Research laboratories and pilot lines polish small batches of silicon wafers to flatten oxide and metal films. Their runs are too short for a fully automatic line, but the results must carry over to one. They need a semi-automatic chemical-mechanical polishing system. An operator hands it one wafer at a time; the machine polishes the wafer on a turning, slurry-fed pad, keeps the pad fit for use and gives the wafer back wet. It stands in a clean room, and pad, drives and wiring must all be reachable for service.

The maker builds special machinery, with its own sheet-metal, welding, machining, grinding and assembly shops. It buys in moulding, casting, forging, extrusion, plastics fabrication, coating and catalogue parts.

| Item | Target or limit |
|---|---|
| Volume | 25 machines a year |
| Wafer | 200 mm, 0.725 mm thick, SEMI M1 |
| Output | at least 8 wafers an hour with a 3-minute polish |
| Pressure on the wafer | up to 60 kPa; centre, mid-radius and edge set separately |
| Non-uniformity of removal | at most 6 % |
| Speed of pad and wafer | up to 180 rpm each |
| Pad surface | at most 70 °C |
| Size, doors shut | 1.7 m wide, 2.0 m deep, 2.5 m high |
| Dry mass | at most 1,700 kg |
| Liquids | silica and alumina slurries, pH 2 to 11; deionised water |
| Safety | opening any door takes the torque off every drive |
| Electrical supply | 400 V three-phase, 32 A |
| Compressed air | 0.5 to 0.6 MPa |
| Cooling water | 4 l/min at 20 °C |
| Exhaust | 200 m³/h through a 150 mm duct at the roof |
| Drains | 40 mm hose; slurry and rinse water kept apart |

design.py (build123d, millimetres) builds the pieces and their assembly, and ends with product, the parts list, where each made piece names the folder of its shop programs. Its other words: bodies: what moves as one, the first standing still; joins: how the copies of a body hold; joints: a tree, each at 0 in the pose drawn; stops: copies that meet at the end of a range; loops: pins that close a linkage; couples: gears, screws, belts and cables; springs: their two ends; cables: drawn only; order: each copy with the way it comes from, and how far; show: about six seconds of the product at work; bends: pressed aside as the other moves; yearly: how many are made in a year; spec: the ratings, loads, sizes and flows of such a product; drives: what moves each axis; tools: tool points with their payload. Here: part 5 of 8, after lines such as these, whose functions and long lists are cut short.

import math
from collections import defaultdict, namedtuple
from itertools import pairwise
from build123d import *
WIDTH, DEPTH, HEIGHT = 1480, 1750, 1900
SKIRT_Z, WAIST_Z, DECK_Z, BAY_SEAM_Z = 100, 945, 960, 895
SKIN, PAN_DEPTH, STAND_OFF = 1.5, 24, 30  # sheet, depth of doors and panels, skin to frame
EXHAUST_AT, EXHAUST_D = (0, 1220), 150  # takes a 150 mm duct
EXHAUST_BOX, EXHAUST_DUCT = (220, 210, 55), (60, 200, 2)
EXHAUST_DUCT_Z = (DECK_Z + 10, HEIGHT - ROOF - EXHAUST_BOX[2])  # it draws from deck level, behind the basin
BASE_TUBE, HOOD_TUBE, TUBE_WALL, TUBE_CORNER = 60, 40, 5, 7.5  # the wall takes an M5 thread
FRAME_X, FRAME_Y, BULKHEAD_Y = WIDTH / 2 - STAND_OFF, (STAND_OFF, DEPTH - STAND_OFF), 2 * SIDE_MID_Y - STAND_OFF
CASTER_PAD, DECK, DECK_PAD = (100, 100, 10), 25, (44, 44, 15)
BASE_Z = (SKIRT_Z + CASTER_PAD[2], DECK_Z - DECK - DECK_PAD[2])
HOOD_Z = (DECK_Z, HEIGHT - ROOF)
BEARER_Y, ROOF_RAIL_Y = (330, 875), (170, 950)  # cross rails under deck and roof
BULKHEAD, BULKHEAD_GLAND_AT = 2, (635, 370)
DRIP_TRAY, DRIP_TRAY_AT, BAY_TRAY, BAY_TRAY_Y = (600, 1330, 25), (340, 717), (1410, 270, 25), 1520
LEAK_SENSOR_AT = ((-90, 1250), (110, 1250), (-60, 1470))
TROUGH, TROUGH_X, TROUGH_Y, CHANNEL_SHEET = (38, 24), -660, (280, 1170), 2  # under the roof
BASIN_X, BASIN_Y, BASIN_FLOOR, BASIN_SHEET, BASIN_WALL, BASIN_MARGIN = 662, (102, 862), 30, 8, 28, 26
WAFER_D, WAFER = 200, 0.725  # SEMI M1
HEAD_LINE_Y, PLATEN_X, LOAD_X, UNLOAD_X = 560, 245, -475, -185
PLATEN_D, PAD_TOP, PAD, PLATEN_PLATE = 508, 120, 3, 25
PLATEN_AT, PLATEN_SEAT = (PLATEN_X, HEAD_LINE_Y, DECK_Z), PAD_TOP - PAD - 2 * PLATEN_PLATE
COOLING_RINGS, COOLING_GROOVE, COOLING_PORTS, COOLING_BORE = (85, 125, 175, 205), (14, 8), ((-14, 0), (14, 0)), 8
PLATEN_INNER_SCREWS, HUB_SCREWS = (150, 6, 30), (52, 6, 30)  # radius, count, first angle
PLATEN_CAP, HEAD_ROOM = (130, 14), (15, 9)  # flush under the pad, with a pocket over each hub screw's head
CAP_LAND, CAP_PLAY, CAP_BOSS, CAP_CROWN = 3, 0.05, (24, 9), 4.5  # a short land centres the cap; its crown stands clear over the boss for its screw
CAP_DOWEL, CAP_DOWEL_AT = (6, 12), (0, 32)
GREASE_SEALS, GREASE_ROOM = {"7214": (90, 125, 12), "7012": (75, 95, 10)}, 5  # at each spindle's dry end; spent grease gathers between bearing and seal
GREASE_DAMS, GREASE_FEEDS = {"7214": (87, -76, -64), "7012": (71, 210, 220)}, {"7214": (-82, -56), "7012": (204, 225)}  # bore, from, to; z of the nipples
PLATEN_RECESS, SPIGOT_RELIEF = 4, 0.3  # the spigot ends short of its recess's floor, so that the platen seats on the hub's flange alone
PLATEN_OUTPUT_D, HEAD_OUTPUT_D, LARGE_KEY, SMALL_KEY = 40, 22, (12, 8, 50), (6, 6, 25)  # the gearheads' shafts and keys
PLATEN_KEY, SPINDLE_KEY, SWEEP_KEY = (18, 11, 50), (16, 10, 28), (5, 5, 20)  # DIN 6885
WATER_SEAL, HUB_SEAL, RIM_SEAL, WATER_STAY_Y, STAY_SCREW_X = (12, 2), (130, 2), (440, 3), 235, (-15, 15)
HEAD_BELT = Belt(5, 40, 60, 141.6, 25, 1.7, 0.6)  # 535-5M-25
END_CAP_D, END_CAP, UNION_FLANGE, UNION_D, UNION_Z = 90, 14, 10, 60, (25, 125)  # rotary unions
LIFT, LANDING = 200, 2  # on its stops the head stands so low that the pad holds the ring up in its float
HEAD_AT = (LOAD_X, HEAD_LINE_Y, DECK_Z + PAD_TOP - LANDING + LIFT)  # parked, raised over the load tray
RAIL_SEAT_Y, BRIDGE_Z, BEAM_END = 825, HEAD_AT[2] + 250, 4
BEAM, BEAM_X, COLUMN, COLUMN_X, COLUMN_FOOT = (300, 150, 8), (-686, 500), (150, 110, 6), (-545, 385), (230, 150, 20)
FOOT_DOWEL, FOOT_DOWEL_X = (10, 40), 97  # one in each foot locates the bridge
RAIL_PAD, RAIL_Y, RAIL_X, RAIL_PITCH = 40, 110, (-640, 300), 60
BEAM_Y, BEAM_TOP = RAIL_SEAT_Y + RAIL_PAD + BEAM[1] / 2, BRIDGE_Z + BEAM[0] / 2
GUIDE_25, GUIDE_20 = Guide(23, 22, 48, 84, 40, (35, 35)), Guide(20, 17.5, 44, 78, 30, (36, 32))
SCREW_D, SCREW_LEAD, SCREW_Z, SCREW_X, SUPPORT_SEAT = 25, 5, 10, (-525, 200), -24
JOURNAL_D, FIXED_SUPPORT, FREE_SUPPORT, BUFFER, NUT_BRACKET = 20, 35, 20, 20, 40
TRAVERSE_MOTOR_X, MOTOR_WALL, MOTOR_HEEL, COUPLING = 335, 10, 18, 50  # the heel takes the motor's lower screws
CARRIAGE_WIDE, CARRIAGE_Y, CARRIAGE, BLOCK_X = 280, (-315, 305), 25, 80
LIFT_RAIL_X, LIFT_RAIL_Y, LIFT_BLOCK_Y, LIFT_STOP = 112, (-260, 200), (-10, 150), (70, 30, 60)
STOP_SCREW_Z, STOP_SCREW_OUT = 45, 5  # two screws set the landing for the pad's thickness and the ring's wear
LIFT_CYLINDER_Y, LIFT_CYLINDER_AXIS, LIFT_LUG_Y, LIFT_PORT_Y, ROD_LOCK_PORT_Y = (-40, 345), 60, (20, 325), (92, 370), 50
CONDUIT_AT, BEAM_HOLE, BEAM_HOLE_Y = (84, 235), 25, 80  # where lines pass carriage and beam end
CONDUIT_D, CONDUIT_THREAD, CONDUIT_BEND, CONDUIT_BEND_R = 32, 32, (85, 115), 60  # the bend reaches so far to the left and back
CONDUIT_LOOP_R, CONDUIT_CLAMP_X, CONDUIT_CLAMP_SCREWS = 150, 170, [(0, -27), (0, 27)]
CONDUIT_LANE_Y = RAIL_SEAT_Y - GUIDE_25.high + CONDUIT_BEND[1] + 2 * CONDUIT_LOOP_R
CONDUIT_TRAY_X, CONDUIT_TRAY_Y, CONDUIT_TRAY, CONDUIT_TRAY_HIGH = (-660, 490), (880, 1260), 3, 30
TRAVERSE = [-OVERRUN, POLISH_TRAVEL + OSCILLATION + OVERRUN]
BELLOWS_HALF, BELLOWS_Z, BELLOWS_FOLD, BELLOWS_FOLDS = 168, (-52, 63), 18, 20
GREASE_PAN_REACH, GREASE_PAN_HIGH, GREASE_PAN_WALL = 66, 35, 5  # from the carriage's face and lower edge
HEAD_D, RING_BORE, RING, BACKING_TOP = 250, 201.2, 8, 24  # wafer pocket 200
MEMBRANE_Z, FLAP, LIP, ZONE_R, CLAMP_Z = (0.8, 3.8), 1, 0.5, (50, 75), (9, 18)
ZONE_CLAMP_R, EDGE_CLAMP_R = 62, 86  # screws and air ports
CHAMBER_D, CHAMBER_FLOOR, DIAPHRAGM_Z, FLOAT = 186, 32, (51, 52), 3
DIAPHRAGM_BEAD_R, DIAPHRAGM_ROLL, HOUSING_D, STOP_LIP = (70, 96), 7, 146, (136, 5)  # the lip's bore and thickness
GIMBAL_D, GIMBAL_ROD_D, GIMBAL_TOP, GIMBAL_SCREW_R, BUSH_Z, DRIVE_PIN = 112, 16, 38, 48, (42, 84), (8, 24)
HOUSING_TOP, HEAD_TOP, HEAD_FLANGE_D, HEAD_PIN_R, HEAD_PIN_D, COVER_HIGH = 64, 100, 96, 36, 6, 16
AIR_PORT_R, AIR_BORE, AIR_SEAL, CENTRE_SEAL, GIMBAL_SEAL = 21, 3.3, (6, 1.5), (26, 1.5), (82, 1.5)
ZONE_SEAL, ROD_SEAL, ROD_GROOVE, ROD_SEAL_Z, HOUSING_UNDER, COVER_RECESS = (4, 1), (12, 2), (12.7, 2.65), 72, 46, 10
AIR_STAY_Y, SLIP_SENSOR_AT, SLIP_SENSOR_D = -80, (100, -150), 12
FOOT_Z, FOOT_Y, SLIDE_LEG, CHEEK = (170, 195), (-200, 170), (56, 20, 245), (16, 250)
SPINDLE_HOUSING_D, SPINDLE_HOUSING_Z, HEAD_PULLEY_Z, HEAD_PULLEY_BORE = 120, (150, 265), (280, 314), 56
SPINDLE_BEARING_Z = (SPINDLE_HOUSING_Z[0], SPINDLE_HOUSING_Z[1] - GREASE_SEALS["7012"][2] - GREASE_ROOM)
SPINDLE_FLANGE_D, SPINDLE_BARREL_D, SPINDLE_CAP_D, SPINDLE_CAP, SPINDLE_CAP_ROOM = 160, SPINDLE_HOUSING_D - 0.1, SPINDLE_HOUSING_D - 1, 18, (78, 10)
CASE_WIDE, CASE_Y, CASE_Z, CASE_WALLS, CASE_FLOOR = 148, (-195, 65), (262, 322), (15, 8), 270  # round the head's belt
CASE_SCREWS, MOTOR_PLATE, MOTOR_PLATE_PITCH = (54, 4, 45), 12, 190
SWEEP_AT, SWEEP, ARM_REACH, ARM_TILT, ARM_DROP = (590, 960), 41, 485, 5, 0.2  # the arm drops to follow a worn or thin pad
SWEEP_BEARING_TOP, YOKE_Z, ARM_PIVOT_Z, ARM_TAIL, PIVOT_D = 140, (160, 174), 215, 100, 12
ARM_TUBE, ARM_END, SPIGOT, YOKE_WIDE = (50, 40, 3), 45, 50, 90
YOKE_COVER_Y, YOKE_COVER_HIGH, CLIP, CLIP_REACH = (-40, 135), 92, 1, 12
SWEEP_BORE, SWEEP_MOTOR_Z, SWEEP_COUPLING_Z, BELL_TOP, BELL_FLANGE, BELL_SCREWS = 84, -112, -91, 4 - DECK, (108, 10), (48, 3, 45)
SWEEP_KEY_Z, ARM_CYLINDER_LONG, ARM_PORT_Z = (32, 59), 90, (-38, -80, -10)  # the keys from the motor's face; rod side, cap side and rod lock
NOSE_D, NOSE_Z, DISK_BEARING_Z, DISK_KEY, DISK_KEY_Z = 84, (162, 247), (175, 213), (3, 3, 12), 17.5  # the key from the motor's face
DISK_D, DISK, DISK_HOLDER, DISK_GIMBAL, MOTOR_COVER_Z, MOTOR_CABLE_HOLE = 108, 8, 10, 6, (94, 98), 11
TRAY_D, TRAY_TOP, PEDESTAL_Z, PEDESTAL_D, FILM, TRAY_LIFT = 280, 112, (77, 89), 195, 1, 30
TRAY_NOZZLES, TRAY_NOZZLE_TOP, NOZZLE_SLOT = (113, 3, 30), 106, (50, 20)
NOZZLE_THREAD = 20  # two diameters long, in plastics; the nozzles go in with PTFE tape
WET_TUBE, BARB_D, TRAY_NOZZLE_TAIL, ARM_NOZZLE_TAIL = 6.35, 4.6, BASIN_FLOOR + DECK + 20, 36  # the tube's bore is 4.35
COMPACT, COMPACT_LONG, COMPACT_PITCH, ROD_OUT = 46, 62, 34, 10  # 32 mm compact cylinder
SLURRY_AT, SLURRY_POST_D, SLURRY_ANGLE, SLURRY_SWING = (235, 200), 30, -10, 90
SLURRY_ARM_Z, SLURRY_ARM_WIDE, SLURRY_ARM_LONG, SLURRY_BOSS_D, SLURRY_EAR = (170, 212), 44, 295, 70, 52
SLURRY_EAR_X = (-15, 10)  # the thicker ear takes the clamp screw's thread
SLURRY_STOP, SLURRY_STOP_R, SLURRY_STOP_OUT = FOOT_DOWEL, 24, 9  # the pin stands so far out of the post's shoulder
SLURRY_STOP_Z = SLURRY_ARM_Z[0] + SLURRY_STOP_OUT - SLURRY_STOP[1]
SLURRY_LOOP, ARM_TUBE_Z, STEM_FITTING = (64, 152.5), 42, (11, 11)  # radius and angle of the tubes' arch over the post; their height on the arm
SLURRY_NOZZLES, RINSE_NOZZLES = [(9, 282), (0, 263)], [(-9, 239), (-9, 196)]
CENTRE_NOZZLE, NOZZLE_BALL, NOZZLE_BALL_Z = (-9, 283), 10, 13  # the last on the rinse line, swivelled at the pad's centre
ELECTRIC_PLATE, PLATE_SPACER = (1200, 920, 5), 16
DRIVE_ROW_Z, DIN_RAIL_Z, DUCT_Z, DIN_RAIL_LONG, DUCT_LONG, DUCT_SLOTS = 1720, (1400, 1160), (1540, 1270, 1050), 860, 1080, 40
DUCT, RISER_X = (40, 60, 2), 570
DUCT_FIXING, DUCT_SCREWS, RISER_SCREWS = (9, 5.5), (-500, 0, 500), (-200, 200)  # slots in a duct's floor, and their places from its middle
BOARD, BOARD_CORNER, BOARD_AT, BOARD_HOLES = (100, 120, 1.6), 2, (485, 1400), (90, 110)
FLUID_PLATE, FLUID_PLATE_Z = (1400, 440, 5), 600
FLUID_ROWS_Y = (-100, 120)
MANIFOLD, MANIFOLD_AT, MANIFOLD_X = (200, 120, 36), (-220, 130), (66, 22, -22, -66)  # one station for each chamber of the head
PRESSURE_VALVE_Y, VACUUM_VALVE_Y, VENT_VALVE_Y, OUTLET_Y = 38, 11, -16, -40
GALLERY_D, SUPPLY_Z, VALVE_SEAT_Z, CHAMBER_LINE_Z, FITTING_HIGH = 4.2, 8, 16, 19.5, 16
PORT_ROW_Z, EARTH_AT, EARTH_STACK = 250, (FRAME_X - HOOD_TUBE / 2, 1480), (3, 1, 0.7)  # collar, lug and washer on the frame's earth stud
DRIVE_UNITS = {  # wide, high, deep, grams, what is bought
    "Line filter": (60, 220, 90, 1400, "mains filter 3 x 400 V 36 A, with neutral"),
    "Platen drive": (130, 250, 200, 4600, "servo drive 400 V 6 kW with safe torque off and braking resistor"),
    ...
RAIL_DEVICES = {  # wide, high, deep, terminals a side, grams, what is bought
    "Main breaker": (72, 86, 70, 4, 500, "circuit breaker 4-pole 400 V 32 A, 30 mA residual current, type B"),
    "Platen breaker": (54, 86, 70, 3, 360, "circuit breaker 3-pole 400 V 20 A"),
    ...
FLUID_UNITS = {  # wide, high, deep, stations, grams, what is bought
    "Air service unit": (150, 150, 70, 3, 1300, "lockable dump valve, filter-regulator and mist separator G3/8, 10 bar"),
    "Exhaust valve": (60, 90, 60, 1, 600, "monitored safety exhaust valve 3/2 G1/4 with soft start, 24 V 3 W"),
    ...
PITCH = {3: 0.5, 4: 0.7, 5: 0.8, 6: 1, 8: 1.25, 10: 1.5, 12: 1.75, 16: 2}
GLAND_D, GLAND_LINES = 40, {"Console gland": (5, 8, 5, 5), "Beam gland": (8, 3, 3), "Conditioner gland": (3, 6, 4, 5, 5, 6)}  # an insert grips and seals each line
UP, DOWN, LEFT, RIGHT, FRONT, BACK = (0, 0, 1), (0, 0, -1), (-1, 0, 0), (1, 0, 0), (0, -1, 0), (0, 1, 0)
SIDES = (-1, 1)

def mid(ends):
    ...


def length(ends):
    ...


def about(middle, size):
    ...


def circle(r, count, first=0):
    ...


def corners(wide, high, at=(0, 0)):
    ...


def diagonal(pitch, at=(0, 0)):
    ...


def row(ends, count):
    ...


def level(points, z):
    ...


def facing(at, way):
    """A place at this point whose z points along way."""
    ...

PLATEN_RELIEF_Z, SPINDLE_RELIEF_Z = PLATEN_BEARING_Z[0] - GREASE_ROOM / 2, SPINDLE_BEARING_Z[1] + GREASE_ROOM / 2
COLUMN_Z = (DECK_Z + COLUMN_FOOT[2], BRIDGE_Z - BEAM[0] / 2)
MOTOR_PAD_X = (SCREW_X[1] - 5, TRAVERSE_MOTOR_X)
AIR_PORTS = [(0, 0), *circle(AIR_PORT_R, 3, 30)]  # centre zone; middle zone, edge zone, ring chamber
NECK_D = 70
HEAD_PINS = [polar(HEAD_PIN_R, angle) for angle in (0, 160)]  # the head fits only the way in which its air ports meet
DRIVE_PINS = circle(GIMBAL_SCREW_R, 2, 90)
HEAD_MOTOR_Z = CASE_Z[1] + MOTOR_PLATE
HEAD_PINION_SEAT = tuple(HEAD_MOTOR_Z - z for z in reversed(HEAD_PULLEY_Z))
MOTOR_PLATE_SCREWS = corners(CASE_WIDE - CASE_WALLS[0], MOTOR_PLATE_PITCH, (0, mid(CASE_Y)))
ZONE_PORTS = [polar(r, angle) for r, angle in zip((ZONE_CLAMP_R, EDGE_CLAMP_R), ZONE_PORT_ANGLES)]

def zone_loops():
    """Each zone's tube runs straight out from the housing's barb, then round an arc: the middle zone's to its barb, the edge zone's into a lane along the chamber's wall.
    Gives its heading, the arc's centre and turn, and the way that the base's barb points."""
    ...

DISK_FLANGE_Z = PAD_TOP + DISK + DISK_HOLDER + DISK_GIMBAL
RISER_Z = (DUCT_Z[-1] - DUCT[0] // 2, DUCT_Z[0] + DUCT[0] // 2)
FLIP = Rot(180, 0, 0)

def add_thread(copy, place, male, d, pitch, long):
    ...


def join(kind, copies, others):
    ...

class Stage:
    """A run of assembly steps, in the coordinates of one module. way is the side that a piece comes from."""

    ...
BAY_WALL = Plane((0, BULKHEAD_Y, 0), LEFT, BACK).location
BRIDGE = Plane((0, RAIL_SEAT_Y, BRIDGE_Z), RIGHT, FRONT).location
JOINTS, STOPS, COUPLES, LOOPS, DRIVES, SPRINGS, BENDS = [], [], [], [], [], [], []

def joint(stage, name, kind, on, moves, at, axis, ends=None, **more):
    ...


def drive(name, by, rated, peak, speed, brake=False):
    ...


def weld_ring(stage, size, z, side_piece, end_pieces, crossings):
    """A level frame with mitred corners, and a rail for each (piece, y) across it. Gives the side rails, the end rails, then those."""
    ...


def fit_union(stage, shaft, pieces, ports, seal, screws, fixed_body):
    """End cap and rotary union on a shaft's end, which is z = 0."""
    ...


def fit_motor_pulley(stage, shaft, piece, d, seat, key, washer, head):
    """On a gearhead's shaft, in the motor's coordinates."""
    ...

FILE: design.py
def build_platen(machine, shaft, basin):
    """Its water jacket is closed and leak-tested on the bench; it goes on and comes off as one, by six screws from above."""
    turning = machine.at(PLATEN_AT, "platen")
    parting, recess = PLATEN_SEAT + PLATEN_PLATE, PAD_TOP - PAD - PLATEN_CAP[1]
    turning.o_rings(HUB_SEAL, PLATEN_SEAT)
    turning.o_rings(WATER_SEAL, PLATEN_SEAT + PLATEN_RECESS, COOLING_PORTS)
    bench = turning.aside()
    base = bench.put("Platen base", (0, 0, PLATEN_SEAT))
    bench.tap(base, [facing((x, y, parting - 12), (x, y, 0)) for x, y in circle(PLATEN_D / 2, 2, 90)], 8, 16)  # for eye bolts
    bench.o_rings(RIM_SEAL, parting)
    bench.o_rings(WATER_SEAL, parting, circle(*PLATEN_INNER_SCREWS) + circle(*HUB_SCREWS))
    top = bench.put("Platen top", (0, 0, parting))
    bench.screw("Cap M6x25", level(circle(*PLATEN_INNER_SCREWS) + circle(PLATEN_D / 2 - 19, 12, 15), parting), base, top, PLATEN_PLATE - 11, DOWN, sunk=11)
    bench.dowels(*CAP_DOWEL, [(*CAP_DOWEL_AT, recess - CAP_DOWEL[1] / 2)], top)
    turning.fit(bench, "platen", travel=80)
    turning.screw("Cap M8x50", level(circle(*HUB_SCREWS), PLATEN_SEAT), [top, base], shaft, recess - PLATEN_SEAT)
    cap = turning.put("Platen cap", (0, 0, recess))
    turning.screw("Countersunk M4x12", [(0, 0, recess + CAP_BOSS[1])], cap, top, PLATEN_CAP[1] - CAP_BOSS[1])
    turning.put("Polishing pad", (0, 0, PAD_TOP - PAD), glue=[top, cap])
    turning.put("Splash ring", (0, 0, BASIN_FLOOR), body="frame", travel=140, rests=basin)


def build_tray(machine, name, x, deck, basin, bowl):
    fixed = machine.at((x, HEAD_LINE_Y, DECK_Z))
    rising = fixed.at(body=name + " pedestal")
    r, count, first = TRAY_NOZZLES
    seats = [Rot(0, 0, first + 360 * k / count) * Pos(r, 0, BASIN_FLOOR) for k in range(count)]
    fixed.screw_in("Tray nozzle", seats, basin, 10, BASIN_FLOOR, travel=TRAY_NOZZLE_TAIL + TRAY_TOP)
    cylinder = fixed.step([fixed.copy("Tray cylinder", (0, 0, -DECK)), rising.copy("Tray rod", (0, 0, ROD_OUT - DECK))], DOWN)
    fixed.screw("Cap M5x70", level(diagonal(COMPACT_PITCH), -DECK), cylinder[0], deck, COMPACT_LONG, DOWN)
    stem = rising.put("Pedestal stem", travel=160)
    rising.thread(cylinder[1], stem, Pos(0, 0, ROD_OUT - DECK) * FLIP, 8, 10)
    pedestal = rising.put("Pedestal", travel=120)
    screw = rising.screw("Vented M6x25", [(0, 0, PEDESTAL_Z[0])], pedestal, stem, length(PEDESTAL_Z))
    add_thread(screw, rising.where((0, 0, PEDESTAL_Z[1] - 5)), True, 6, PITCH[6], 20)
    film = rising.put("Pedestal film", (0, 0, PEDESTAL_Z[1]), glue=pedestal)
    fixed.put("Centring ring", rests=bowl)
    if name == "load":
        rising.put("Wafer", (0, 0, PEDESTAL_Z[1] + FILM), rests=film)
    joint(fixed, name + " tray", "slide", "frame", rising.body, (0, 0, 0), UP, [0, TRAY_LIFT])
    drive(name + " tray", cylinder, 300, 360, 60)  # 32 mm bore less the through rod, at 0.5 and 0.6 MPa


def build_slurry_arm(machine, deck):
    fixed = machine.at(Pos(*SLURRY_AT, DECK_Z) * Rot(0, 0, SLURRY_ANGLE))
    post = fixed.put("Slurry post")
    fixed.screw("Cap M6x20", level(circle(40, 3, 90), 0), post, deck, 10)
    pin = fixed.dowels(*SLURRY_STOP, [(SLURRY_STOP_R, 0, SLURRY_STOP_Z)], post)
    bench = fixed.aside((0, 0, SLURRY_ARM_Z[0]), "slurry arm")
    arm = bench.put("Slurry arm")
    for piece, points in (("Centre nozzle", [CENTRE_NOZZLE]), ("Slurry nozzle", SLURRY_NOZZLES), ("Rinse nozzle", RINSE_NOZZLES)):
        stems = bench.screw_in(piece, [Pos(*point) * FLIP for point in points], arm, 10, NOZZLE_THREAD, DOWN)
        for stem, point in zip(stems, points):  # pushed on, then held by its collet
            bench.put("Tube tee" if point in RINSE_NOZZLES else "Tube elbow", (*point, ARM_TUBE_Z), press=stem)
    cover = bench.put("Slurry arm cover")
    for side in SIDES:
        bench.screw("Button M4x10", [(side * SLURRY_ARM_WIDE / 2, 215 + side * 40, NOZZLE_THREAD / 2)], cover, arm, SKIN, (side, 0, 0))
    fixed.fit(bench, "slurry arm")
    fixed.circlip(SLURRY_POST_D, SLURRY_ARM_Z[1], post)
    fixed.at(body="slurry arm").screw("Cap M6x25", [(-1, 8 - SLURRY_EAR, mid(SLURRY_ARM_Z))], arm, arm, SLURRY_EAR_X[1] + 1, RIGHT)
    joint(fixed, "slurry arm", "hinge", "frame", "slurry arm", (0, 0, mid(SLURRY_ARM_Z)), UP, [0, SLURRY_SWING], holds_by=[arm, post])
    STOPS.extend({"joint": "slurry arm", "at": end, "between": [arm, pin]} for end in (0, SLURRY_SWING))


def build_conditioner(machine, deck):
    fixed = machine.at((*SWEEP_AT, DECK_Z))
    sweeping = fixed.at(body="conditioner yoke")
    bench = fixed.aside()
    housing = bench.put("Sweep housing")
    rings = bench.bearing_pair("6008", (0, SWEEP_BEARING_TOP), housing, "Sweep spacer", sweeping.body)
    bench.lip_seal((48, 68, 7), (0, 0, SWEEP_BEARING_TOP + 1), housing)
    shaft = bench.put("Sweep shaft", body=sweeping.body, travel=280, press=rings)
    bench.at(body=sweeping.body).lock_nut("6008", shaft, FLIP, DOWN)
    fixed.fit(bench, "sweep column", travel=140)
    fixed.screw("Cap M8x30", level(circle(55, 4), 0), housing, deck, 15)
    sweeping.key(SWEEP_KEY, 15, SWEEP_MOTOR_Z + SWEEP_KEY_Z[1])
    coupling = sweeping.put("Sweep coupling", (0, 0, SWEEP_COUPLING_Z), way=DOWN, clamp=shaft)
    bench = fixed.aside()
    motor = bench.unit("Sweep motor", "Sweep motor shaft", (0, 0, SWEEP_MOTOR_Z), sweeping.body)
    bench.at(body=sweeping.body).key(SWEEP_KEY, 14, SWEEP_MOTOR_Z + SWEEP_KEY_Z[0])
    bell = bench.put("Bell housing")
    bench.screw("Cap M5x50", level(circle(35, 4, 45), SWEEP_MOTOR_Z), bell, motor[0], 42, sunk=BELL_TOP - SWEEP_MOTOR_Z - 42)
    fixed.fit(bench, "sweep gear motor", way=DOWN, travel=80)
    join("clamp", coupling, motor[1])
    fixed.screw("Cap M5x20", level(circle(*BELL_SCREWS), -DECK), bell, deck, BELL_FLANGE[1], DOWN)
    joint(fixed, "conditioner sweep", "hinge", "frame", sweeping.body, (0, 0, 70), DOWN, [0, SWEEP], after={"conditioner lift": ARM_TILT})
    drive("conditioner sweep", motor, 22, 45, 60)  # 0.64 N m, 50:1 strain wave gear

    bench, rod_z = sweeping.aside(), ARM_PIVOT_Z - 31
    pushing = bench.at((0, ARM_TAIL, 0), "conditioner rod")
    yoke = bench.put("Yoke", (0, 0, YOKE_Z[0]))
    cylinder = bench.step([bench.copy("Compact cylinder", (0, ARM_TAIL, YOKE_Z[0])), pushing.copy("Compact rod", (0, 0, rod_z))], DOWN)
    bench.screw("Cap M5x100", level(diagonal(COMPACT_PITCH, (0, ARM_TAIL)), YOKE_Z[0]), cylinder[0], yoke, ARM_CYLINDER_LONG, DOWN)
    cell = pushing.put("Load cell", (0, 0, rod_z))
    eye = pushing.put("Rod eye", (0, 0, ARM_PIVOT_Z))
    pushing.thread(cylinder[1], cell, Pos(0, 0, rod_z) * FLIP, 8, 10, PITCH[8])
    pushing.thread(cell, eye, Pos(0, 0, rod_z + 14) * FLIP, 8, 8, PITCH[8])
    sweeping.fit(bench, "conditioner yoke", travel=80)
    sweeping.screw("Cap M6x20", level(corners(30, 52), YOKE_Z[0]), yoke, shaft, length(YOKE_Z) - 3, sunk=3)

    bench, pivot = fixed.aside(body="conditioner arm"), (0, 0, ARM_PIVOT_Z)
    tip, spinning = bench.at((0, -ARM_REACH, 0)), bench.at((0, -ARM_REACH, 0), "conditioner disk")
    nose = tip.put("Arm nose")
    rings = tip.bearing_pair("6004", DISK_BEARING_Z, nose, "Disk spacer", spinning.body)
    tip.lip_seal((25, 42, 7), Pos(0, 0, NOSE_Z[0] + 8) * FLIP, nose, DOWN)
    spindle = spinning.put("Disk spindle", way=DOWN, travel=90, press=rings)
    spinning.lock_nut("6004", spindle, Pos(0, 0, DISK_BEARING_Z[1]), UP)
    hanging = tip.aside(Pos(0, 0, NOSE_Z[1]) * FLIP)
    disk_motor = hanging.unit("Disk motor", "Disk motor shaft", body=spinning.body)
    hanging.at(body=spinning.body).key(DISK_KEY, 10, DISK_KEY_Z)
    tip.fit(hanging, "disk motor")
    tip.screw("Cap M5x50", level(circle(35, 4, 45), NOSE_Z[1]), disk_motor[0], nose, 42)
    gimbal = spinning.put("Disk gimbal", (0, 0, DISK_FLANGE_Z - DISK_GIMBAL), way=DOWN)
    spinning.screw("Countersunk M4x12", level(circle(16.5, 3), DISK_FLANGE_Z), gimbal, spindle, DISK_GIMBAL - 1, DOWN)
    holder = spinning.put("Disk holder", (0, 0, PAD_TOP + DISK), way=DOWN)
    spinning.screw("Cap M4x12", level(circle(49, 4, 45), DISK_FLANGE_Z - DISK_GIMBAL), gimbal, holder, DISK_GIMBAL)
    disk = spinning.put("Diamond disk", (0, 0, PAD_TOP), way=DOWN)
    spinning.screw("Cap M4x20", level(circle(49, 2), PAD_TOP + DISK), [gimbal, holder], disk, DISK_GIMBAL + DISK_HOLDER)
    cover = tip.put("Disk motor cover", (0, 0, NOSE_Z[1]), travel=110)
    tip.put("Motor grommet", (0, 0, NOSE_Z[1] + MOTOR_COVER_Z[0]), snap=cover)
    for side in SIDES:
        tip.screw("Button M4x10", [(side * NOSE_D / 2, 0, NOSE_Z[1] - 5)], cover, nose, 3, (side, 0, 0))
    tube = bench.put("Arm tube", Pos(0, -ARM_REACH / 2, ARM_PIVOT_Z) * Rot(90, 0, 0), way=BACK)
    root = bench.put("Arm root", pivot, way=BACK)
    on_tube, wall = bench.at((0, -ARM_REACH / 2, ARM_PIVOT_Z + ARM_TUBE[1] / 2)), ARM_TUBE[2]
    for end, side in zip((nose, root), SIDES):
        inner, outer = (side * y for y in about(ARM_REACH / 2 - ARM_END - SPIGOT / 2, 26))
        on_tube.screw("Button M5x12", [(0, outer, -wall)], tube, end, wall)
        on_tube.screw("Button M5x12", [(0, inner, -wall)], [on_tube.put("Cable clip", (0, inner, 0)), tube], end, wall + CLIP)
    for side in SIDES:
        bench.put("Pivot bush", facing((side * ARM_TUBE[0] / 2, 0, ARM_PIVOT_Z), (side, 0, 0)), way=(side, 0, 0), press=root)
    fixed.fit(bench, "conditioner arm")
    sweeping.put("Pivot pin", Plane(pivot, BACK, RIGHT).location, way=RIGHT, travel=YOKE_WIDE + 5)
    sweeping.screw("Set M5x16", [(YOKE_WIDE / 2 - 9, 0, ARM_PIVOT_Z + 18)], [], yoke, 3)
    fixed.put("Grooved pin", facing((0, ARM_TAIL, ARM_PIVOT_Z), RIGHT), body=pushing.body, way=RIGHT, travel=30, press=eye)
    cover = sweeping.put("Yoke cover", (0, 0, YOKE_Z[0]), travel=100)
    for side in SIDES:
        sweeping.screw("Button M4x10", [(side * YOKE_WIDE / 2, side * 26, mid(YOKE_Z))], cover, yoke, SKIN, (side, 0, 0))
    joint(fixed, "conditioner lift", "hinge", sweeping.body, bench.body, pivot, LEFT, [-ARM_DROP, ARM_TILT])
    joint(fixed, "conditioner rod", "slide", sweeping.body, pushing.body, (0, ARM_TAIL, YOKE_Z[0]), UP)
    LOOPS.append({"type": "slot", "between": [bench.body, pushing.body], "at": fixed.point((0, ARM_TAIL, ARM_PIVOT_Z)), "axis": RIGHT, "along": BACK})
    drive("conditioner lift", cylinder, 30, 36, 10, brake=True)  # the rod side of a 32 mm bore at 0.5 and 0.6 MPa, 100 mm behind the pivot
    # The arm's weight presses the disk with 44 N; the regulator on the cap side sets 0 to 65 N against a filled rod side, and up to 127 N with it vented.
    joint(tip, "conditioner disk", "hinge", bench.body, spinning.body, (0, 0, mid(DISK_BEARING_Z)), UP)
    drive("conditioner disk", disk_motor, 4.3, 6, 480)  # 0.16 N m, 30:1 gearhead


def rail_holes(ends):
    count = int(length(ends) // RAIL_PITCH)
    return row(about(mid(ends), count * RAIL_PITCH), count + 1)

def build_bridge(machine, deck):
    """The welded bridge with its guides and ball screw, and the carriage."""
    bench = machine.aside()
    face = bench.at(BRIDGE)
    beam = face.put("Beam", Pos(mid(BEAM_X), 0, RAIL_SEAT_Y - BEAM_Y) * Rot(0, 90, 0))
    pads = face.put("Rail pad", *[(mid(RAIL_X), side * RAIL_Y, 0) for side in SIDES], weld=beam)
    motor_pad = face.put("Motor pad", (mid(MOTOR_PAD_X), 0, 0), weld=beam)
    support_pad = face.put("Support pad", (SCREW_X[0] - FREE_SUPPORT / 2, 0, 0), weld=beam)
    feet = []
    for side, end, x in zip(SIDES, BEAM_X, COLUMN_X):
        end_plate = face.put("Beam end", Pos(end + side * BEAM_END / 2, 0, 0) * Rot(0, 90, 0), way=(side, 0, 0), weld=beam)
        column = bench.put("Column", (x, BEAM_Y, mid(COLUMN_Z)), way=DOWN, weld=beam)
        feet.append(bench.put("Column foot", (x, BEAM_Y, DECK_Z), way=DOWN, weld=column))
    tray = bench.put("Conduit tray", (0, 0, BEAM_TOP), weld=beam)
    machine.fit(bench, "bridge")
    for foot, x in zip(feet, COLUMN_X):
        machine.screw("Cap M12x35", level(corners(COLUMN_FOOT[0] - 36, COLUMN_FOOT[1] - 30, (x, BEAM_Y)), DECK_Z), foot, deck, COLUMN_FOOT[2])
        machine.dowels(*FOOT_DOWEL, [(x + FOOT_DOWEL_X, BEAM_Y, DECK_Z - FOOT_DOWEL[1] / 2)], [foot, deck])
    in_tray = machine.at((CONDUIT_CLAMP_X, CONDUIT_LANE_Y, BEAM_TOP + CONDUIT_TRAY))
    in_tray.screw("Cap M3x6", level(CONDUIT_CLAMP_SCREWS, 0), in_tray.put("Conduit clamp"), tray, 3)

    fixed, moving = machine.at(BRIDGE), machine.at(BRIDGE * Pos(LOAD_X, 0, 0), "carriage")
    fixed.put("Beam grommet", facing((BEAM_X[1], BEAM_HOLE_Y, SCREW_Z), RIGHT), way=RIGHT, snap=end_plate)
    blocks = {}
    for pad, y in zip(pads, about(0, 2 * RAIL_Y)):
        rail = fixed.put("Traverse rail", (mid(RAIL_X), y, 0))
        fixed.screw("Cap M6x25", [(x, y, 0) for x in rail_holes(RAIL_X)], rail, pad, GUIDE_25.rail_high - 9, sunk=9)
        for x in (-BLOCK_X, BLOCK_X):
            blocks[x, y] = moving.put("Traverse block", (x, y, 0), path=[(RAIL_X[1] + 60 - LOAD_X - x, 0, 0), (0, 0, 80)])
    for side, end in zip(SIDES, TRAVERSE):  # the nut bracket's edge reaches the middle of a switch, 3 above it, at each end of the travel
        x = LOAD_X + end + side * NUT_BRACKET / 2
        switch = fixed.put("Limit switch", (x, 30, -RAIL_PAD), travel=120)
        fixed.screw("Cap M4x30", [(u, 30, -RAIL_PAD) for u in about(x, 20)], switch, beam, 20 - 4, sunk=4)
    bench = fixed.aside((0, 0, SCREW_Z))
    carried = bench.at((LOAD_X, 0, 0), "carriage")
    screw, nut = bench.step([bench.copy("Ball screw", Rot(0, 90, 0), "ball screw"), carried.copy("Ball nut", (NUT_BRACKET / 2, 0, 0))])
    bracket = carried.put("Nut bracket", way=LEFT, travel=120)
    carried.screw("Cap M6x20", [(NUT_BRACKET / 2, y, z) for y, z in circle(25.5, 4, 45)], nut, bracket, 10, RIGHT)
    supports = []
    for piece, long, end, side in (("Free support", FREE_SUPPORT, SCREW_X[0], -1), ("Fixed support", FIXED_SUPPORT, SCREW_X[1], 1)):
        group = bench.aside((end + side * long / 2, 0, 0))
        support, ring = group.step([group.copy(piece), group.copy(piece + " ring", Rot(0, 90, 0), "ball screw")])
        group.put("Buffer", Pos(-side * (long + BUFFER) / 2, 0, 0) * Rot(0, 90, 0), way=(-side, 0, 0), glue=support)
        bench.fit(group, piece.lower(), way=(side, 0, 0), travel=130)
        join("press", ring, screw)  # a push fit on the ground journal
        supports.append((support, [(x, y, SUPPORT_SEAT) for x, y in sorted(set(corners(long - 20, 70, (end + side * long / 2, 0))))]))
    bench.at(body="ball screw").lock_nut("6004", screw, facing((SCREW_X[1] + FIXED_SUPPORT, 0, 0), RIGHT), RIGHT)
    fixed.fit(bench, "ball screw", travel=100)
    for (support, points), pad in zip(supports, (support_pad, motor_pad)):
        fixed.screw("Cap M8x50", points, support, pad, 38, sunk=12)
    motor_at = Pos(TRAVERSE_MOTOR_X, 0, SCREW_Z) * Rot(0, -90, 0)
    coupling = fixed.put("Coupling", motor_at * Pos(0, 0, 12), body="ball screw", way=RIGHT, clamp=screw)
    bench = fixed.aside()
    mount = bench.put("Traverse motor bracket", (TRAVERSE_MOTOR_X, 0, SCREW_Z))
    motor = bench.unit("Traverse motor", "Traverse motor shaft", motor_at, "ball screw", way=RIGHT)
    bench.at(motor_at).screw("Cap M5x20", level(circle(35, 4, 45), 0), motor[0], mount, 8, DOWN)
    fixed.fit(bench, "traverse motor", path=[(50, 0, 0), (0, 0, 100)])
    join("clamp", coupling, motor[1])
    fixed.screw("Cap M6x25", level(corners(20, 68, (TRAVERSE_MOTOR_X - 37, 0)), SUPPORT_SEAT), mount, motor_pad, 12)
    bench, behind = moving.aside((0, 0, GUIDE_25.high)), Pos(*CONDUIT_AT) * FLIP
    carriage = bench.put("Carriage")
    bench.thread(bench.put("Conduit bend", behind, way=DOWN), carriage, behind, CONDUIT_THREAD, CARRIAGE, pitch=1.5)
    for half in (bench, bench.at(Rot(0, 0, 180))):
        half.screw("Button M4x10", [(x, BELLOWS_HALF, 0) for x in about(0, 2 * BLOCK_X)], half.put("Way cover", way=DOWN), carriage, SKIN, DOWN)
    moving.fit(bench, "carriage", travel=160)
    for point, runner in blocks.items():
        moving.screw("Cap M6x25", level(corners(*GUIDE_25.screws, point), GUIDE_25.high), carriage, runner, CARRIAGE - 7, sunk=7)
    moving.screw("Cap M8x30", level(corners(20, 62), GUIDE_25.high), carriage, bracket, CARRIAGE - 9, sunk=9)
    for piece, end, side in (("Left bellows", BEAM_X[0], -1), ("Right bellows", BEAM_X[1], 1)):
        edge, z = LOAD_X + side * CARRIAGE_WIDE / 2, BELLOWS_Z[1] - BELLOWS_FOLD / 2
        bellows = fixed.put(piece, (min(end, edge), 0, 0), travel=110)
        SPRINGS.append({"copy": bellows, "from": ["frame", fixed.point((end, 0, z))], "to": ["carriage", fixed.point((edge, 0, z))]})
    joint(moving, "head traverse", "slide", "frame", "carriage", (0, 0, SCREW_Z), RIGHT, TRAVERSE)
    joint(fixed, "ball screw", "hinge", "frame", "ball screw", (SCREW_X[1], 0, SCREW_Z), LEFT)
    COUPLES.append({"follows": "ball screw", "drive": "head traverse", "ratio": 360 / SCREW_LEAD, "between": [screw, nut], "unit": True})
    drive("head traverse", motor, 1430, 4300, 250)  # 1.27 N m at 3000 rpm on a lead of 5
    return carriage


def build_slide(machine, carriage):
    """The lift: guides, stops, slide and locking cylinder."""
    face = machine.at(BRIDGE * Pos(LOAD_X, 0, GUIDE_25.high + CARRIAGE), "carriage")
    for side in SIDES:
        rail = face.put("Lift rail", Pos(side * LIFT_RAIL_X, mid(LIFT_RAIL_Y), 0) * Rot(0, 0, 90))
        face.screw("Cap M5x20", [(side * LIFT_RAIL_X, y, 0) for y in rail_holes(LIFT_RAIL_Y)], rail, carriage, GUIDE_20.rail_high - 8.5, sunk=8.5)
        x, y = side * 55, CARRIAGE_Y[0] + LIFT_STOP[1] / 2
        stop = face.put("Lift stop", (x, y, 0))
        face.screw("Cap M10x35", [(u, y, 0) for u in about(x, 44)], stop, carriage, 20, sunk=LIFT_STOP[2] - 20)
        mouth = (x, CARRIAGE_Y[0], STOP_SCREW_Z)
        face.put("Nut M12", facing(mouth, FRONT), way=FRONT, travel=10)
        stop_screw = face.screw("Cap M12x50", [mouth], [], stop, 50 - LIFT_STOP[1] - STOP_SCREW_OUT, FRONT)
    slide = machine.at(HEAD_AT, "slide")
    bench, leg_y = slide.aside(), FOOT_Y[1] - SLIDE_LEG[1] / 2
    foot = bench.put("Slide foot", (0, 0, FOOT_Z[0]))
    sensor_at = (*SLIP_SENSOR_AT, FOOT_Z[1])
    bench.thread(bench.put("Slip sensor", sensor_at), foot, sensor_at, SLIP_SENSOR_D, length(FOOT_Z), pitch=1)
    legs = bench.put("Slide leg", *[(side * LIFT_RAIL_X, leg_y, FOOT_Z[1]) for side in SIDES])
    for leg, x in zip(legs, about(0, 2 * LIFT_RAIL_X)):
        bench.screw("Cap M8x30", [(u, leg_y, FOOT_Z[1]) for u in about(x, 36)], foot, leg, length(FOOT_Z) - 9, DOWN, sunk=9)
        cheek = bench.put("Slide cheek", (x, FOOT_Y[1] - SLIDE_LEG[1], FOOT_Z[1]))
        bench.screw("Cap M8x30", [(x, y, FOOT_Z[1]) for y in (-80, 110)], foot, cheek, length(FOOT_Z) - 9, DOWN, sunk=9)
        bench.screw("Cap M8x30", [(x, FOOT_Y[1] - SLIDE_LEG[1], FOOT_Z[1] + z) for z in (45, 225)], leg, cheek, SLIDE_LEG[1] - 9, BACK, sunk=9)
        for y in LIFT_BLOCK_Y:
            guide = Stage(face.where(Pos(x, y, 0) * Rot(0, 0, 90)), "slide", bench.order)
            runner = guide.put("Lift block", way=DOWN)
            guide.screw("Cap M5x20", level(corners(*GUIDE_20.screws), GUIDE_20.high), leg, runner, SLIDE_LEG[1] - 5, sunk=5)
    slide.fit(bench, "lift slide", travel=380)
    rod_at = (0, FOOT_Y[1] + GUIDE_20.high - LIFT_CYLINDER_AXIS, FOOT_Z[1])
    cylinder = slide.step([face.copy("Lift cylinder", (0, LIFT_CYLINDER_Y[0], 0)), slide.copy("Lift rod", rod_at)], travel=380)
    face.screw("Cap M10x35", level(corners(138, length(LIFT_LUG_Y), (0, LIFT_CYLINDER_Y[0] + mid(LIFT_LUG_Y))), 0), cylinder[0], carriage, 15)
    slide.screw("Cap M16x50", [rod_at], foot, cylinder[1], length(FOOT_Z), DOWN)
    tray = face.put("Grease pan", Pos(0, CARRIAGE_Y[0], 0) * Rot(-90, 0, 0), way=FRONT)
    face.screw("Cap M6x25", [(x, CARRIAGE_Y[0], -CARRIAGE / 2) for x in about(0, 2 * LIFT_RAIL_X)], tray, carriage, 13, FRONT, sunk=GREASE_PAN_HIGH - 13)
    joint(slide, "head lift", "slide", "carriage", "slide", rod_at, UP, [-LIFT, 0])
    STOPS.append({"joint": "head lift", "at": -LIFT, "between": [foot, stop_screw]})
    drive("head lift", cylinder, 3520, 4230, 100, brake=True)  # the rod side of a 100 mm bore at 0.5 and 0.6 MPa; it presses down with 3930 to 4710 N
    return foot, legs


def build_spindle(machine, foot):
    slide, turning = machine.at(HEAD_AT, "slide"), machine.at(HEAD_AT, "spindle")
    low, top = SPINDLE_HOUSING_Z
    bench, to_front = slide.aside(), Rot(0, 0, -90)  # nipples and plugs face the guard's front
    housing = bench.put("Spindle housing", to_front)
    rings = bench.bearing_pair("7012", SPINDLE_BEARING_Z, housing, "Spindle spacer", "spindle")
    cap = bench.put("Spindle seal cap", Pos(0, 0, low) * to_front, way=DOWN)
    bench.screw("Cap M4x20", level(circle(53.5, 3), low), cap, housing, SPINDLE_CAP - 7, DOWN, sunk=7)
    bench.lip_seal((NECK_D, 85, 8), Pos(0, 0, low - SPINDLE_CAP_ROOM[1]) * FLIP, cap, DOWN)
    spindle = bench.put("Spindle", body="spindle", way=DOWN, travel=190, press=rings)
    bench.lip_seal(GREASE_SEALS["7012"], Pos(0, 0, top) * FLIP, housing, travel=65)
    bench.put("Spindle seal sleeve", (0, 0, SPINDLE_BEARING_Z[1]), body="spindle", travel=70)
    bench.at(body="spindle").lock_nut("7012", spindle, Pos(0, 0, top), UP)
    slide.fit(bench, "head spindle", travel=120)
    slide.screw("Cap M8x30", level(circle(70, 4, 45), FOOT_Z[1]), housing, foot, 15)
    front = slide.at(to_front)
    front.grease_nipples(zip((SPINDLE_FLANGE_D, SPINDLE_BARREL_D), GREASE_FEEDS["7012"]), housing)
    front.grease_plug(SPINDLE_BARREL_D, SPINDLE_RELIEF_Z, housing)
    front.grease_plug(SPINDLE_CAP_D, low - SPINDLE_CAP_ROOM[1] / 2, cap)
    case = slide.put("Belt case")
    slide.screw("Cap M5x20", level(circle(*CASE_SCREWS), top), case, housing, CASE_FLOOR - top)
    turning.key(SPINDLE_KEY, HEAD_PULLEY_BORE, mid(HEAD_PULLEY_Z))
    wheel = turning.put("Spindle pulley", (0, 0, mid(HEAD_PULLEY_Z)))
    # The slack belt is laid over the flange in the open case; the motor's plain pulley comes down into its loop, and is drawn back.
    belt = slide.put("Head belt", Pos(0, 0, mid(HEAD_PULLEY_Z)) * Rot(0, 0, 180), in_place="wound")
    union = fit_union(turning.at((0, 0, HEAD_PULLEY_Z[1])), spindle, ("Spindle end cap", "Air union", "Air union rotor"), AIR_PORTS, AIR_SEAL, circle(18, 3, 90), "slide")

    motor_at = (0, -HEAD_BELT.centres, HEAD_MOTOR_Z)
    bench = slide.aside()
    plate, hanging = bench.put("Head motor plate", (0, 0, HEAD_MOTOR_Z)), bench.at(Pos(*motor_at) * Rot(0, 0, 90) * FLIP)
    motor = hanging.unit("Head motor", "Head motor shaft", body="head motor", way=DOWN)
    hanging.screw("Cap M6x25", level(circle(50, 4, 45), 0), plate, motor[0], MOTOR_PLATE)
    pinion = fit_motor_pulley(hanging.at(body="head motor"), motor[1], "Head motor pulley", HEAD_OUTPUT_D, HEAD_PINION_SEAT, SMALL_KEY, "Small end washer", "Button")
    slide.fit(bench, "head gear motor", travel=140)
    slide.screw("Cap M6x25", level(MOTOR_PLATE_SCREWS, CASE_Z[1]), [], case, MOTOR_PLATE, washer=True)
    end = HEAD_PULLEY_Z[1] + END_CAP + UNION_Z[1]
    stay = slide.put("Air union stay", (0, 0, end))
    slide.screw("Cap M5x10", [(x, 0, end) for x in STAY_SCREW_X], stay, union, 3)
    slide.screw("Button M5x12", [(x, AIR_STAY_Y, HEAD_MOTOR_Z) for x in STAY_SCREW_X], [], plate, 3)
    joint(slide, "head spindle", "hinge", "slide", "spindle", (0, 0, mid(SPINDLE_HOUSING_Z)), UP)
    joint(slide, "head motor", "hinge", "slide", "head motor", motor_at, UP)
    COUPLES.append({"follows": "head motor", "drive": "head spindle", "between": [pinion, wheel], "belt": belt})
    drive("head spindle", motor, 33, 100, 1200)  # 2.39 N m at 3000 rpm, 10:1 gearhead, 1.5:1 belt
    return spindle


def build_head(machine, spindle):
    """The housing turns with the spindle; the base floats under it on the gimbal rod and the diaphragm."""
    turning = machine.at(HEAD_AT, "spindle")
    head = turning.aside()
    housing = head.put("Head housing")
    head.put("Gimbal bush", way=DOWN, press=housing)
    head.put("Drive bush", *level(DRIVE_PINS, HOUSING_UNDER), way=DOWN, press=housing)
    head.dowels(HEAD_PIN_D, 12, level(HEAD_PINS, HEAD_TOP - 6), housing)
    head.screw_in("Zone barb", [Rot(0, 0, heading) * Pos(AIR_PORT_R, 0, HOUSING_UNDER) * FLIP for heading, *_ in zone_loops()], housing, 4, 4, DOWN)
    diaphragm = head.put("Diaphragm", way=DOWN)
    ring = head.put("Inner clamp ring", way=DOWN)
    head.screw("Countersunk M4x12", level(circle(63, 6), DIAPHRAGM_Z[0]), ring, housing, DIAPHRAGM_Z[0] - HOUSING_UNDER, DOWN)

    lower = head.aside(body="head base")
    base = lower.put("Head base")
    lower.screw_in("Zone barb", [Pos(*port, CHAMBER_FLOOR) * Rot(0, 0, pointing) for port, (*_, pointing) in zip(ZONE_PORTS, zone_loops())], base, 4, 4)
    lower.o_rings(GIMBAL_SEAL, CHAMBER_FLOOR)
    gimbal = lower.put("Gimbal")
    lower.screw("Cap M4x12", level(circle(GIMBAL_SCREW_R, 6), CHAMBER_FLOOR), gimbal, base, GIMBAL_TOP - CHAMBER_FLOOR)
    pins = lower.put("Drive pin", *level(DRIVE_PINS, CHAMBER_FLOOR), press=gimbal)
    lower.o_rings(ROD_SEAL, ROD_SEAL_Z + ROD_SEAL[1] / 4, travel=25)
    bench = lower.aside()
    clamps = bench.step([bench.copy("Zone clamp ring"), bench.copy("Edge clamp ring")])
    bench.put("Membrane", way=DOWN)
    bench.o_rings(ZONE_SEAL, CLAMP_Z[1], ZONE_PORTS)
    lower.fit(bench, "membrane", way=DOWN)
    for clamp, points in zip(clamps, (circle(ZONE_CLAMP_R, 6), circle(EDGE_CLAMP_R, 8, 22.5))):
        lower.screw("Cap M3x12", level(points, CLAMP_Z[1]), base, clamp, 8, sunk=CHAMBER_FLOOR - CLAMP_Z[1] - 8)
    bench = lower.aside()
    backing = bench.put("Ring backing")
    bench.put("Retaining ring", way=DOWN, glue=backing)
    lower.fit(bench, "retaining ring", way=DOWN)
    lower.screw("Cap M4x30", level(circle(114, 8), BACKING_TOP), base, backing, DIAPHRAGM_Z[0] - BACKING_TOP - 5, sunk=5)
    head.fit(lower, "head base", way=DOWN)

    floating = head.at(body="head base")
    ring = floating.put("Outer clamp ring")
    floating.screw("Cap M4x20", level(circle(103, 8, 22.5), DIAPHRAGM_Z[0]), ring, base, HOUSING_TOP - DIAPHRAGM_Z[0], sunk=STOP_LIP[1])
    cover = head.put("Head cover", travel=80)
    head.screw("Cap M4x12", level(circle(58, 2, 22.5), HOUSING_TOP), cover, housing, COVER_HIGH - 9, sunk=9)
    head.o_rings(AIR_SEAL, HEAD_TOP, AIR_PORTS[1:])
    head.o_rings(CENTRE_SEAL, HEAD_TOP)
    turning.fit(head, "carrier head", way=DOWN)
    sides = [turning.at(Pos(0, 0, HEAD_TOP) * Rot(0, 0, angle)) for angle in (0, 180)]
    halves = [side.put("Head clamp", way=BACK) for side in sides]
    for side, half, other in zip(sides, halves, reversed(halves)):
        side.screw("Cap M6x25", [(65, -1, 0)], half, other, 15, BACK)
        join("clamp", half, [spindle, housing])
    turning.put("Wafer", (0, 0, MEMBRANE_Z[0] - WAFER), body="head base", way=DOWN)  # vacuum holds it on the membrane
    BENDS.append([diaphragm, base])  # it rolls, its outer bead fast to the base
    joint(turning, "ring float", "slide", "spindle", "head base", (0, 0, mid(BUSH_Z)), UP, [0, FLOAT], holds_by="load")
    STOPS.extend([{"joint": "ring float", "at": 0, "between": [ring, housing]}, {"joint": "ring float", "at": FLOAT, "between": [pins[0], housing]}])


def fit_head_guard(machine, foot, legs):
    slide = machine.at(HEAD_AT, "slide")
    guard = slide.put("Head guard", (0, 0, FOOT_Z[0]), way=FRONT, travel=length(FOOT_Y) + 10)
    for side, leg in zip(SIDES, legs):
        x = side * CARRIAGE_WIDE / 2
        rear = slide.put("Guard side", (x + side * SKIN / 2, 0, FOOT_Z[0]), way=(side, 0, 0), travel=20)
        for sheet, ys in ((guard, (-170, -40)), (rear, (40,))):
            slide.screw("Button M4x10", [(x, y, mid(FOOT_Z)) for y in ys], sheet, foot, SKIN, (side, 0, 0))
        slide.screw("Button M4x10", [(x, FOOT_Y[1] - SLIDE_LEG[1] / 2, FOOT_Z[1] + 205)], rear, leg, SKIN, (side, 0, 0))


def fit_earth_point(seat, sill):
    """The frame's own stud for the protective conductor."""
    stud = seat.put("Earth stud", weld=sill)
    add_thread(stud, seat.where(Pos(0, 0, EARTH_STACK[0]) * FLIP), True, 6, PITCH[6], 12)
    for k, piece in enumerate(("Earth lug", "Lock washer M6", "Nut M6")):
        seat.put(piece, (0, 0, sum(EARTH_STACK[:k + 1])))


def build_hood(machine, deck, pads):
    hood, half = machine.aside(), HOOD_TUBE / 2
    x, ends, wall = FRAME_X - half, about(mid(FRAME_Y), length(FRAME_Y) - HOOD_TUBE), BULKHEAD_Y - half

    def ring(kind, z, crossings=()):
        return weld_ring(hood, HOOD_TUBE, z, "Side " + kind, ["Cross " + kind] * 2, [*crossings, ("Bulkhead " + kind, wall)])

    sills = ring("sill", HOOD_Z[0] + half)
    uprights = [("Corner post", ends[0]), ("Bulkhead post", wall), ("Corner post", ends[1])]
    posts = [[hood.put(piece, (side * x, y, mid(HOOD_Z)), weld=sill) for piece, y in uprights] for side, sill in zip(SIDES, sills)]
    middle = hood.put("Middle post", (0, ends[1], mid(HOOD_Z)), weld=sills[3])
    headers = ring("header", HOOD_Z[1] - half, [("Roof rail", y) for y in ROOF_RAIL_Y])
    join("weld", middle, headers[3])
    for header, under in zip(headers, posts):
        join("weld", header, under)
        for post, *cross_rails in zip(under[::2], sills[2:], headers[2:]):
            join("weld", post, cross_rails)
    hood.put("Roof trough", (TROUGH_X, 0, HOOD_Z[1] - HOOD_TUBE), way=DOWN, weld=[headers[0], headers[-2]])
    box = hood.put("Exhaust box", Pos(EXHAUST_AT[0], wall - half - EXHAUST_BOX[1] / 2, EXHAUST_DUCT_Z[1]) * FLIP, weld=headers[-1])
    hood.put("Exhaust duct", Pos(EXHAUST_AT[0], wall - half - EXHAUST_DUCT[0] / 2, mid(EXHAUST_DUCT_Z)) * Rot(0, 0, -90), way=FRONT, weld=[box, sills[-1]])
    fit_earth_point(hood.at((*EARTH_AT, HOOD_Z[0] + HOOD_TUBE)), sills[1])
    machine.fit(hood, "hood frame", path=[(0, 0, 355), (-25, 0, 0), (0, 0, 600)])
    points = [(u, 640) for u in (-x, x)] + [(u, y) for u in (-400, 400) for y in (ends[0], wall)]
    for point, host in (*((point, deck) for point in points), *((point, pad) for pad, point in pads.items())):
        sill = machine.tube_at(sills, (*point, DECK_Z))
        machine.screw("Cap M8x16", [(*point, DECK_Z)], sill, host, TUBE_WALL, sunk=HOOD_TUBE - TUBE_WALL)
        if host == deck:
            machine.put("Sill plug", (*point, DECK_Z + HOOD_TUBE - TUBE_WALL), snap=sill)
    light = machine.put("Chamber light", (0, ROOF_RAIL_Y[0], HOOD_Z[1] - HOOD_TUBE), way=DOWN)
    machine.screw("Button M5x12", [(side * 285, ROOF_RAIL_Y[0], HOOD_Z[1] - HOOD_TUBE) for side in SIDES], light, headers, 3, DOWN)
    return posts[0] + posts[1], sills, headers


def side_by_side(names, table, start, gap):
    """Each name with the x of its middle."""
    for name in names:
        yield name, start + table[name][0] / 2
        start += table[name][0] + gap


def fit_units(stage, plate, names, table, start, y, gap):
    for name, x in side_by_side(names, table, start, gap):
        unit = stage.put(name, (x, y, 0))
        stage.screw("Cap M5x10", [(x, v, 0) for v in about(y, table[name][1] + 18)], unit, plate, 3)


def build_electrics(machine, sill, header):
    bay = machine.at(BAY_WALL)
    rows = about(0, length(HOOD_Z) - HOOD_TUBE)
    halves = [bay.at(Pos(0, mid(HOOD_Z), 0) * Rot(0, 0, angle)) for angle in (0, 180)]
    walls = []
    # Silicone seals their seams, and the sills to the deck; its beads are left out
    for half, upward, glands in zip(halves, (1, -1), (("Console gland", "Beam gland"), (None, "Conditioner gland"))):
        bench = half.aside()
        walls.append(bench.put("Bulkhead"))
        for side, gland in zip(SIDES, glands):
            bench.union(GLAND_D, (BULKHEAD_GLAND_AT[0], side * BULKHEAD_GLAND_AT[1], BULKHEAD), BULKHEAD, gland)
        half.fit(bench, walls[-1].lower(), path=[(0, 0, 30), (0, upward * 950, 0)])
        half.screw("Button M5x12", [(x, y, 0) for x in (30, 330) for y in rows], walls[-1], [sill, header], BULKHEAD, then=[(0, 0, 30)])
    face = BULKHEAD + PLATE_SPACER + ELECTRIC_PLATE[2]
    bench = bay.aside((0, 0, face))
    plate = bench.put("Electric plate", (0, mid(HOOD_Z), 0))
    bolts = [(570, y) for y in rows]
    spacers = bench.put("Plate spacer", *[(side * x, mid(HOOD_Z) + side * y, BULKHEAD - face) for side in (1, -1) for x, y in bolts], way=DOWN, weld=plate)
    fit_units(bench, plate, DRIVE_UNITS, DRIVE_UNITS, -500, DRIVE_ROW_Z, 90)
    for y in DUCT_Z:
        duct = bench.put("Wire duct", (0, y, 0))
        bench.screw("Button M5x12", [(x, y, 0) for x in DUCT_SCREWS], duct, plate, 2)
    for x in about(0, 2 * RISER_X):
        duct = bench.put("Riser duct", Pos(x, mid(RISER_Z), 0) * Rot(0, 0, 90))
        bench.screw("Button M5x12", [(x, mid(RISER_Z) + y, 0) for y in RISER_SCREWS], duct, plate, 2)
    devices = (["Main breaker", "Platen breaker", *["Branch breaker"] * 2, *["Contactor"] * 2, "Power supply", "Safety relay", "Controller", *["IO module"] * 4],
               ["Mains terminals", "Earth terminals", *["Signal terminals"] * 3, "Circuit protector", "Safe terminals"])
    start = -DUCT_LONG / 2
    for y, names in zip(DIN_RAIL_Z, devices):
        rail = bench.put("DIN rail", (start + DIN_RAIL_LONG / 2, y, 0))
        bench.screw("Button M5x12", [(x, y, 0) for x in row((start + 15, start + DIN_RAIL_LONG - 15), 3)], rail, plate, 1)
        for name, x in side_by_side(names, RAIL_DEVICES, start + 30, 5):
            bench.put(name, (x, y, 7.5), snap=rail)
    points = corners(*BOARD_HOLES, BOARD_AT)
    standoffs = bench.screw_in("Board standoff", level(points, 0), plate, 3, 5)
    board = bench.put("Interface board", (*BOARD_AT, 12))
    for standoff, point in zip(standoffs, points):
        bench.screw("Cap M3x6", [(*point, 12)], board, standoff, BOARD[2])
    bay.fit(bench, "electrical panel", path=[(0, 0, 10), (0, 950, 0)])
    for half, wall, own in zip(halves, walls, (spacers[:2], spacers[2:])):
        for spacer, point in zip(own, bolts):
            half.screw("Button M5x35", [(*point, 0)], [plate, spacer, wall], [sill, header], face)


def fit_zone_manifold(seat, plate):
    wide, high, thick = MANIFOLD
    bench = seat.aside()
    manifold = bench.put("Zone manifold")
    bench.screw_in("Air fitting", [(x, OUTLET_Y, thick) for x in MANIFOLD_X], manifold, 5, 4)
    bench.screw_in("Air fitting", [facing((x, high / 2, SUPPLY_Z), BACK) for x in MANIFOLD_X], manifold, 5, 4, BACK)
    bench.screw_in("Air fitting", [facing((wide / 2, VACUUM_VALVE_Y, SUPPLY_Z), RIGHT)], manifold, 5, 4, RIGHT)
    bench.screw_in("Zone valve", [(x, y, thick) for x in MANIFOLD_X for y in (PRESSURE_VALVE_Y, VACUUM_VALVE_Y)], manifold, 12, 10)
    bench.screw_in("Vent valve", [(x, VENT_VALVE_Y, thick) for x in MANIFOLD_X], manifold, 12, 10)
    bench.screw_in("Pressure sensor", [facing((x, -high / 2, CHAMBER_LINE_Z), FRONT) for x in MANIFOLD_X], manifold, 5, 5, FRONT)
    seat.fit(bench, "zone manifold")
    seat.screw("Cap M5x20", [(side * (wide / 2 - 12), side * 30, 0) for side in SIDES], manifold, plate, 14, sunk=thick - 14)


def build_fluids(machine, legs):
    bay = machine.at(BAY_WALL * Pos(0, FLUID_PLATE_Z, 0))
    bench = bay.aside((0, 0, FLUID_PLATE[2]))
    plate = bench.put("Fluid plate")
    fit_units(bench, plate, ["Coolant valve", "Cylinder valves"], FLUID_UNITS, -640, FLUID_ROWS_Y[1], 85)
    fit_zone_manifold(bench.at(MANIFOLD_AT), plate)
    fit_units(bench, plate, ["Pressure regulator", "Vacuum ejector", "Water trap", "Pedestal valves"], FLUID_UNITS, -65, FLUID_ROWS_Y[1], 44)
    fit_units(bench, plate, ["Slurry valves", "Water valves", "Air service unit", "Exhaust valve", "Pressure limiters"], FLUID_UNITS, -230, FLUID_ROWS_Y[0], 40)
    shelf = bench.put("Pump bracket", (-420, -210, 0))
    bench.screw("Cap M5x10", [(x, -170, 0) for x in about(-420, 240)], shelf, plate, 3)
    bay.fit(bench, "fluid panel", path=[(0, 0, 10), (1500, 0, 0)])
    bay.screw("Button M5x12", [(x, y, 0) for x in row(about(0, 2 * FRAME_X - BASE_TUBE), 3) for y in about(0, FLUID_PLATE[1] - 40)], plate, legs, FLUID_PLATE[2],
              then=[(0, 0, 100), (100, 0, 0)])


def fit_drip_trays(machine, rails):
    """Two under the deck and one under the valves, each with a leak sensor."""
    on_rails = machine.at((0, 0, BASE_Z[0] + BASE_TUBE))
    trays = [on_rails.welded_pan("Drip tray", DRIP_TRAY, Pos(side * DRIP_TRAY_AT[0], DRIP_TRAY_AT[1]) * FLIP, way=FRONT, travel=BULKHEAD_Y) for side in SIDES]
    bay_tray = on_rails.welded_pan("Bay drip tray", BAY_TRAY, Pos(0, BAY_TRAY_Y) * FLIP, way=RIGHT, travel=WIDTH)
    join("rests", trays, [rails[2], rails[4]])
    join("rests", bay_tray, rails[:2])
    for tray, point in zip((*trays, bay_tray), LEAK_SENSOR_AT):
        on_rails.put("Leak sensor", (*point, SKIN), rests=tray)
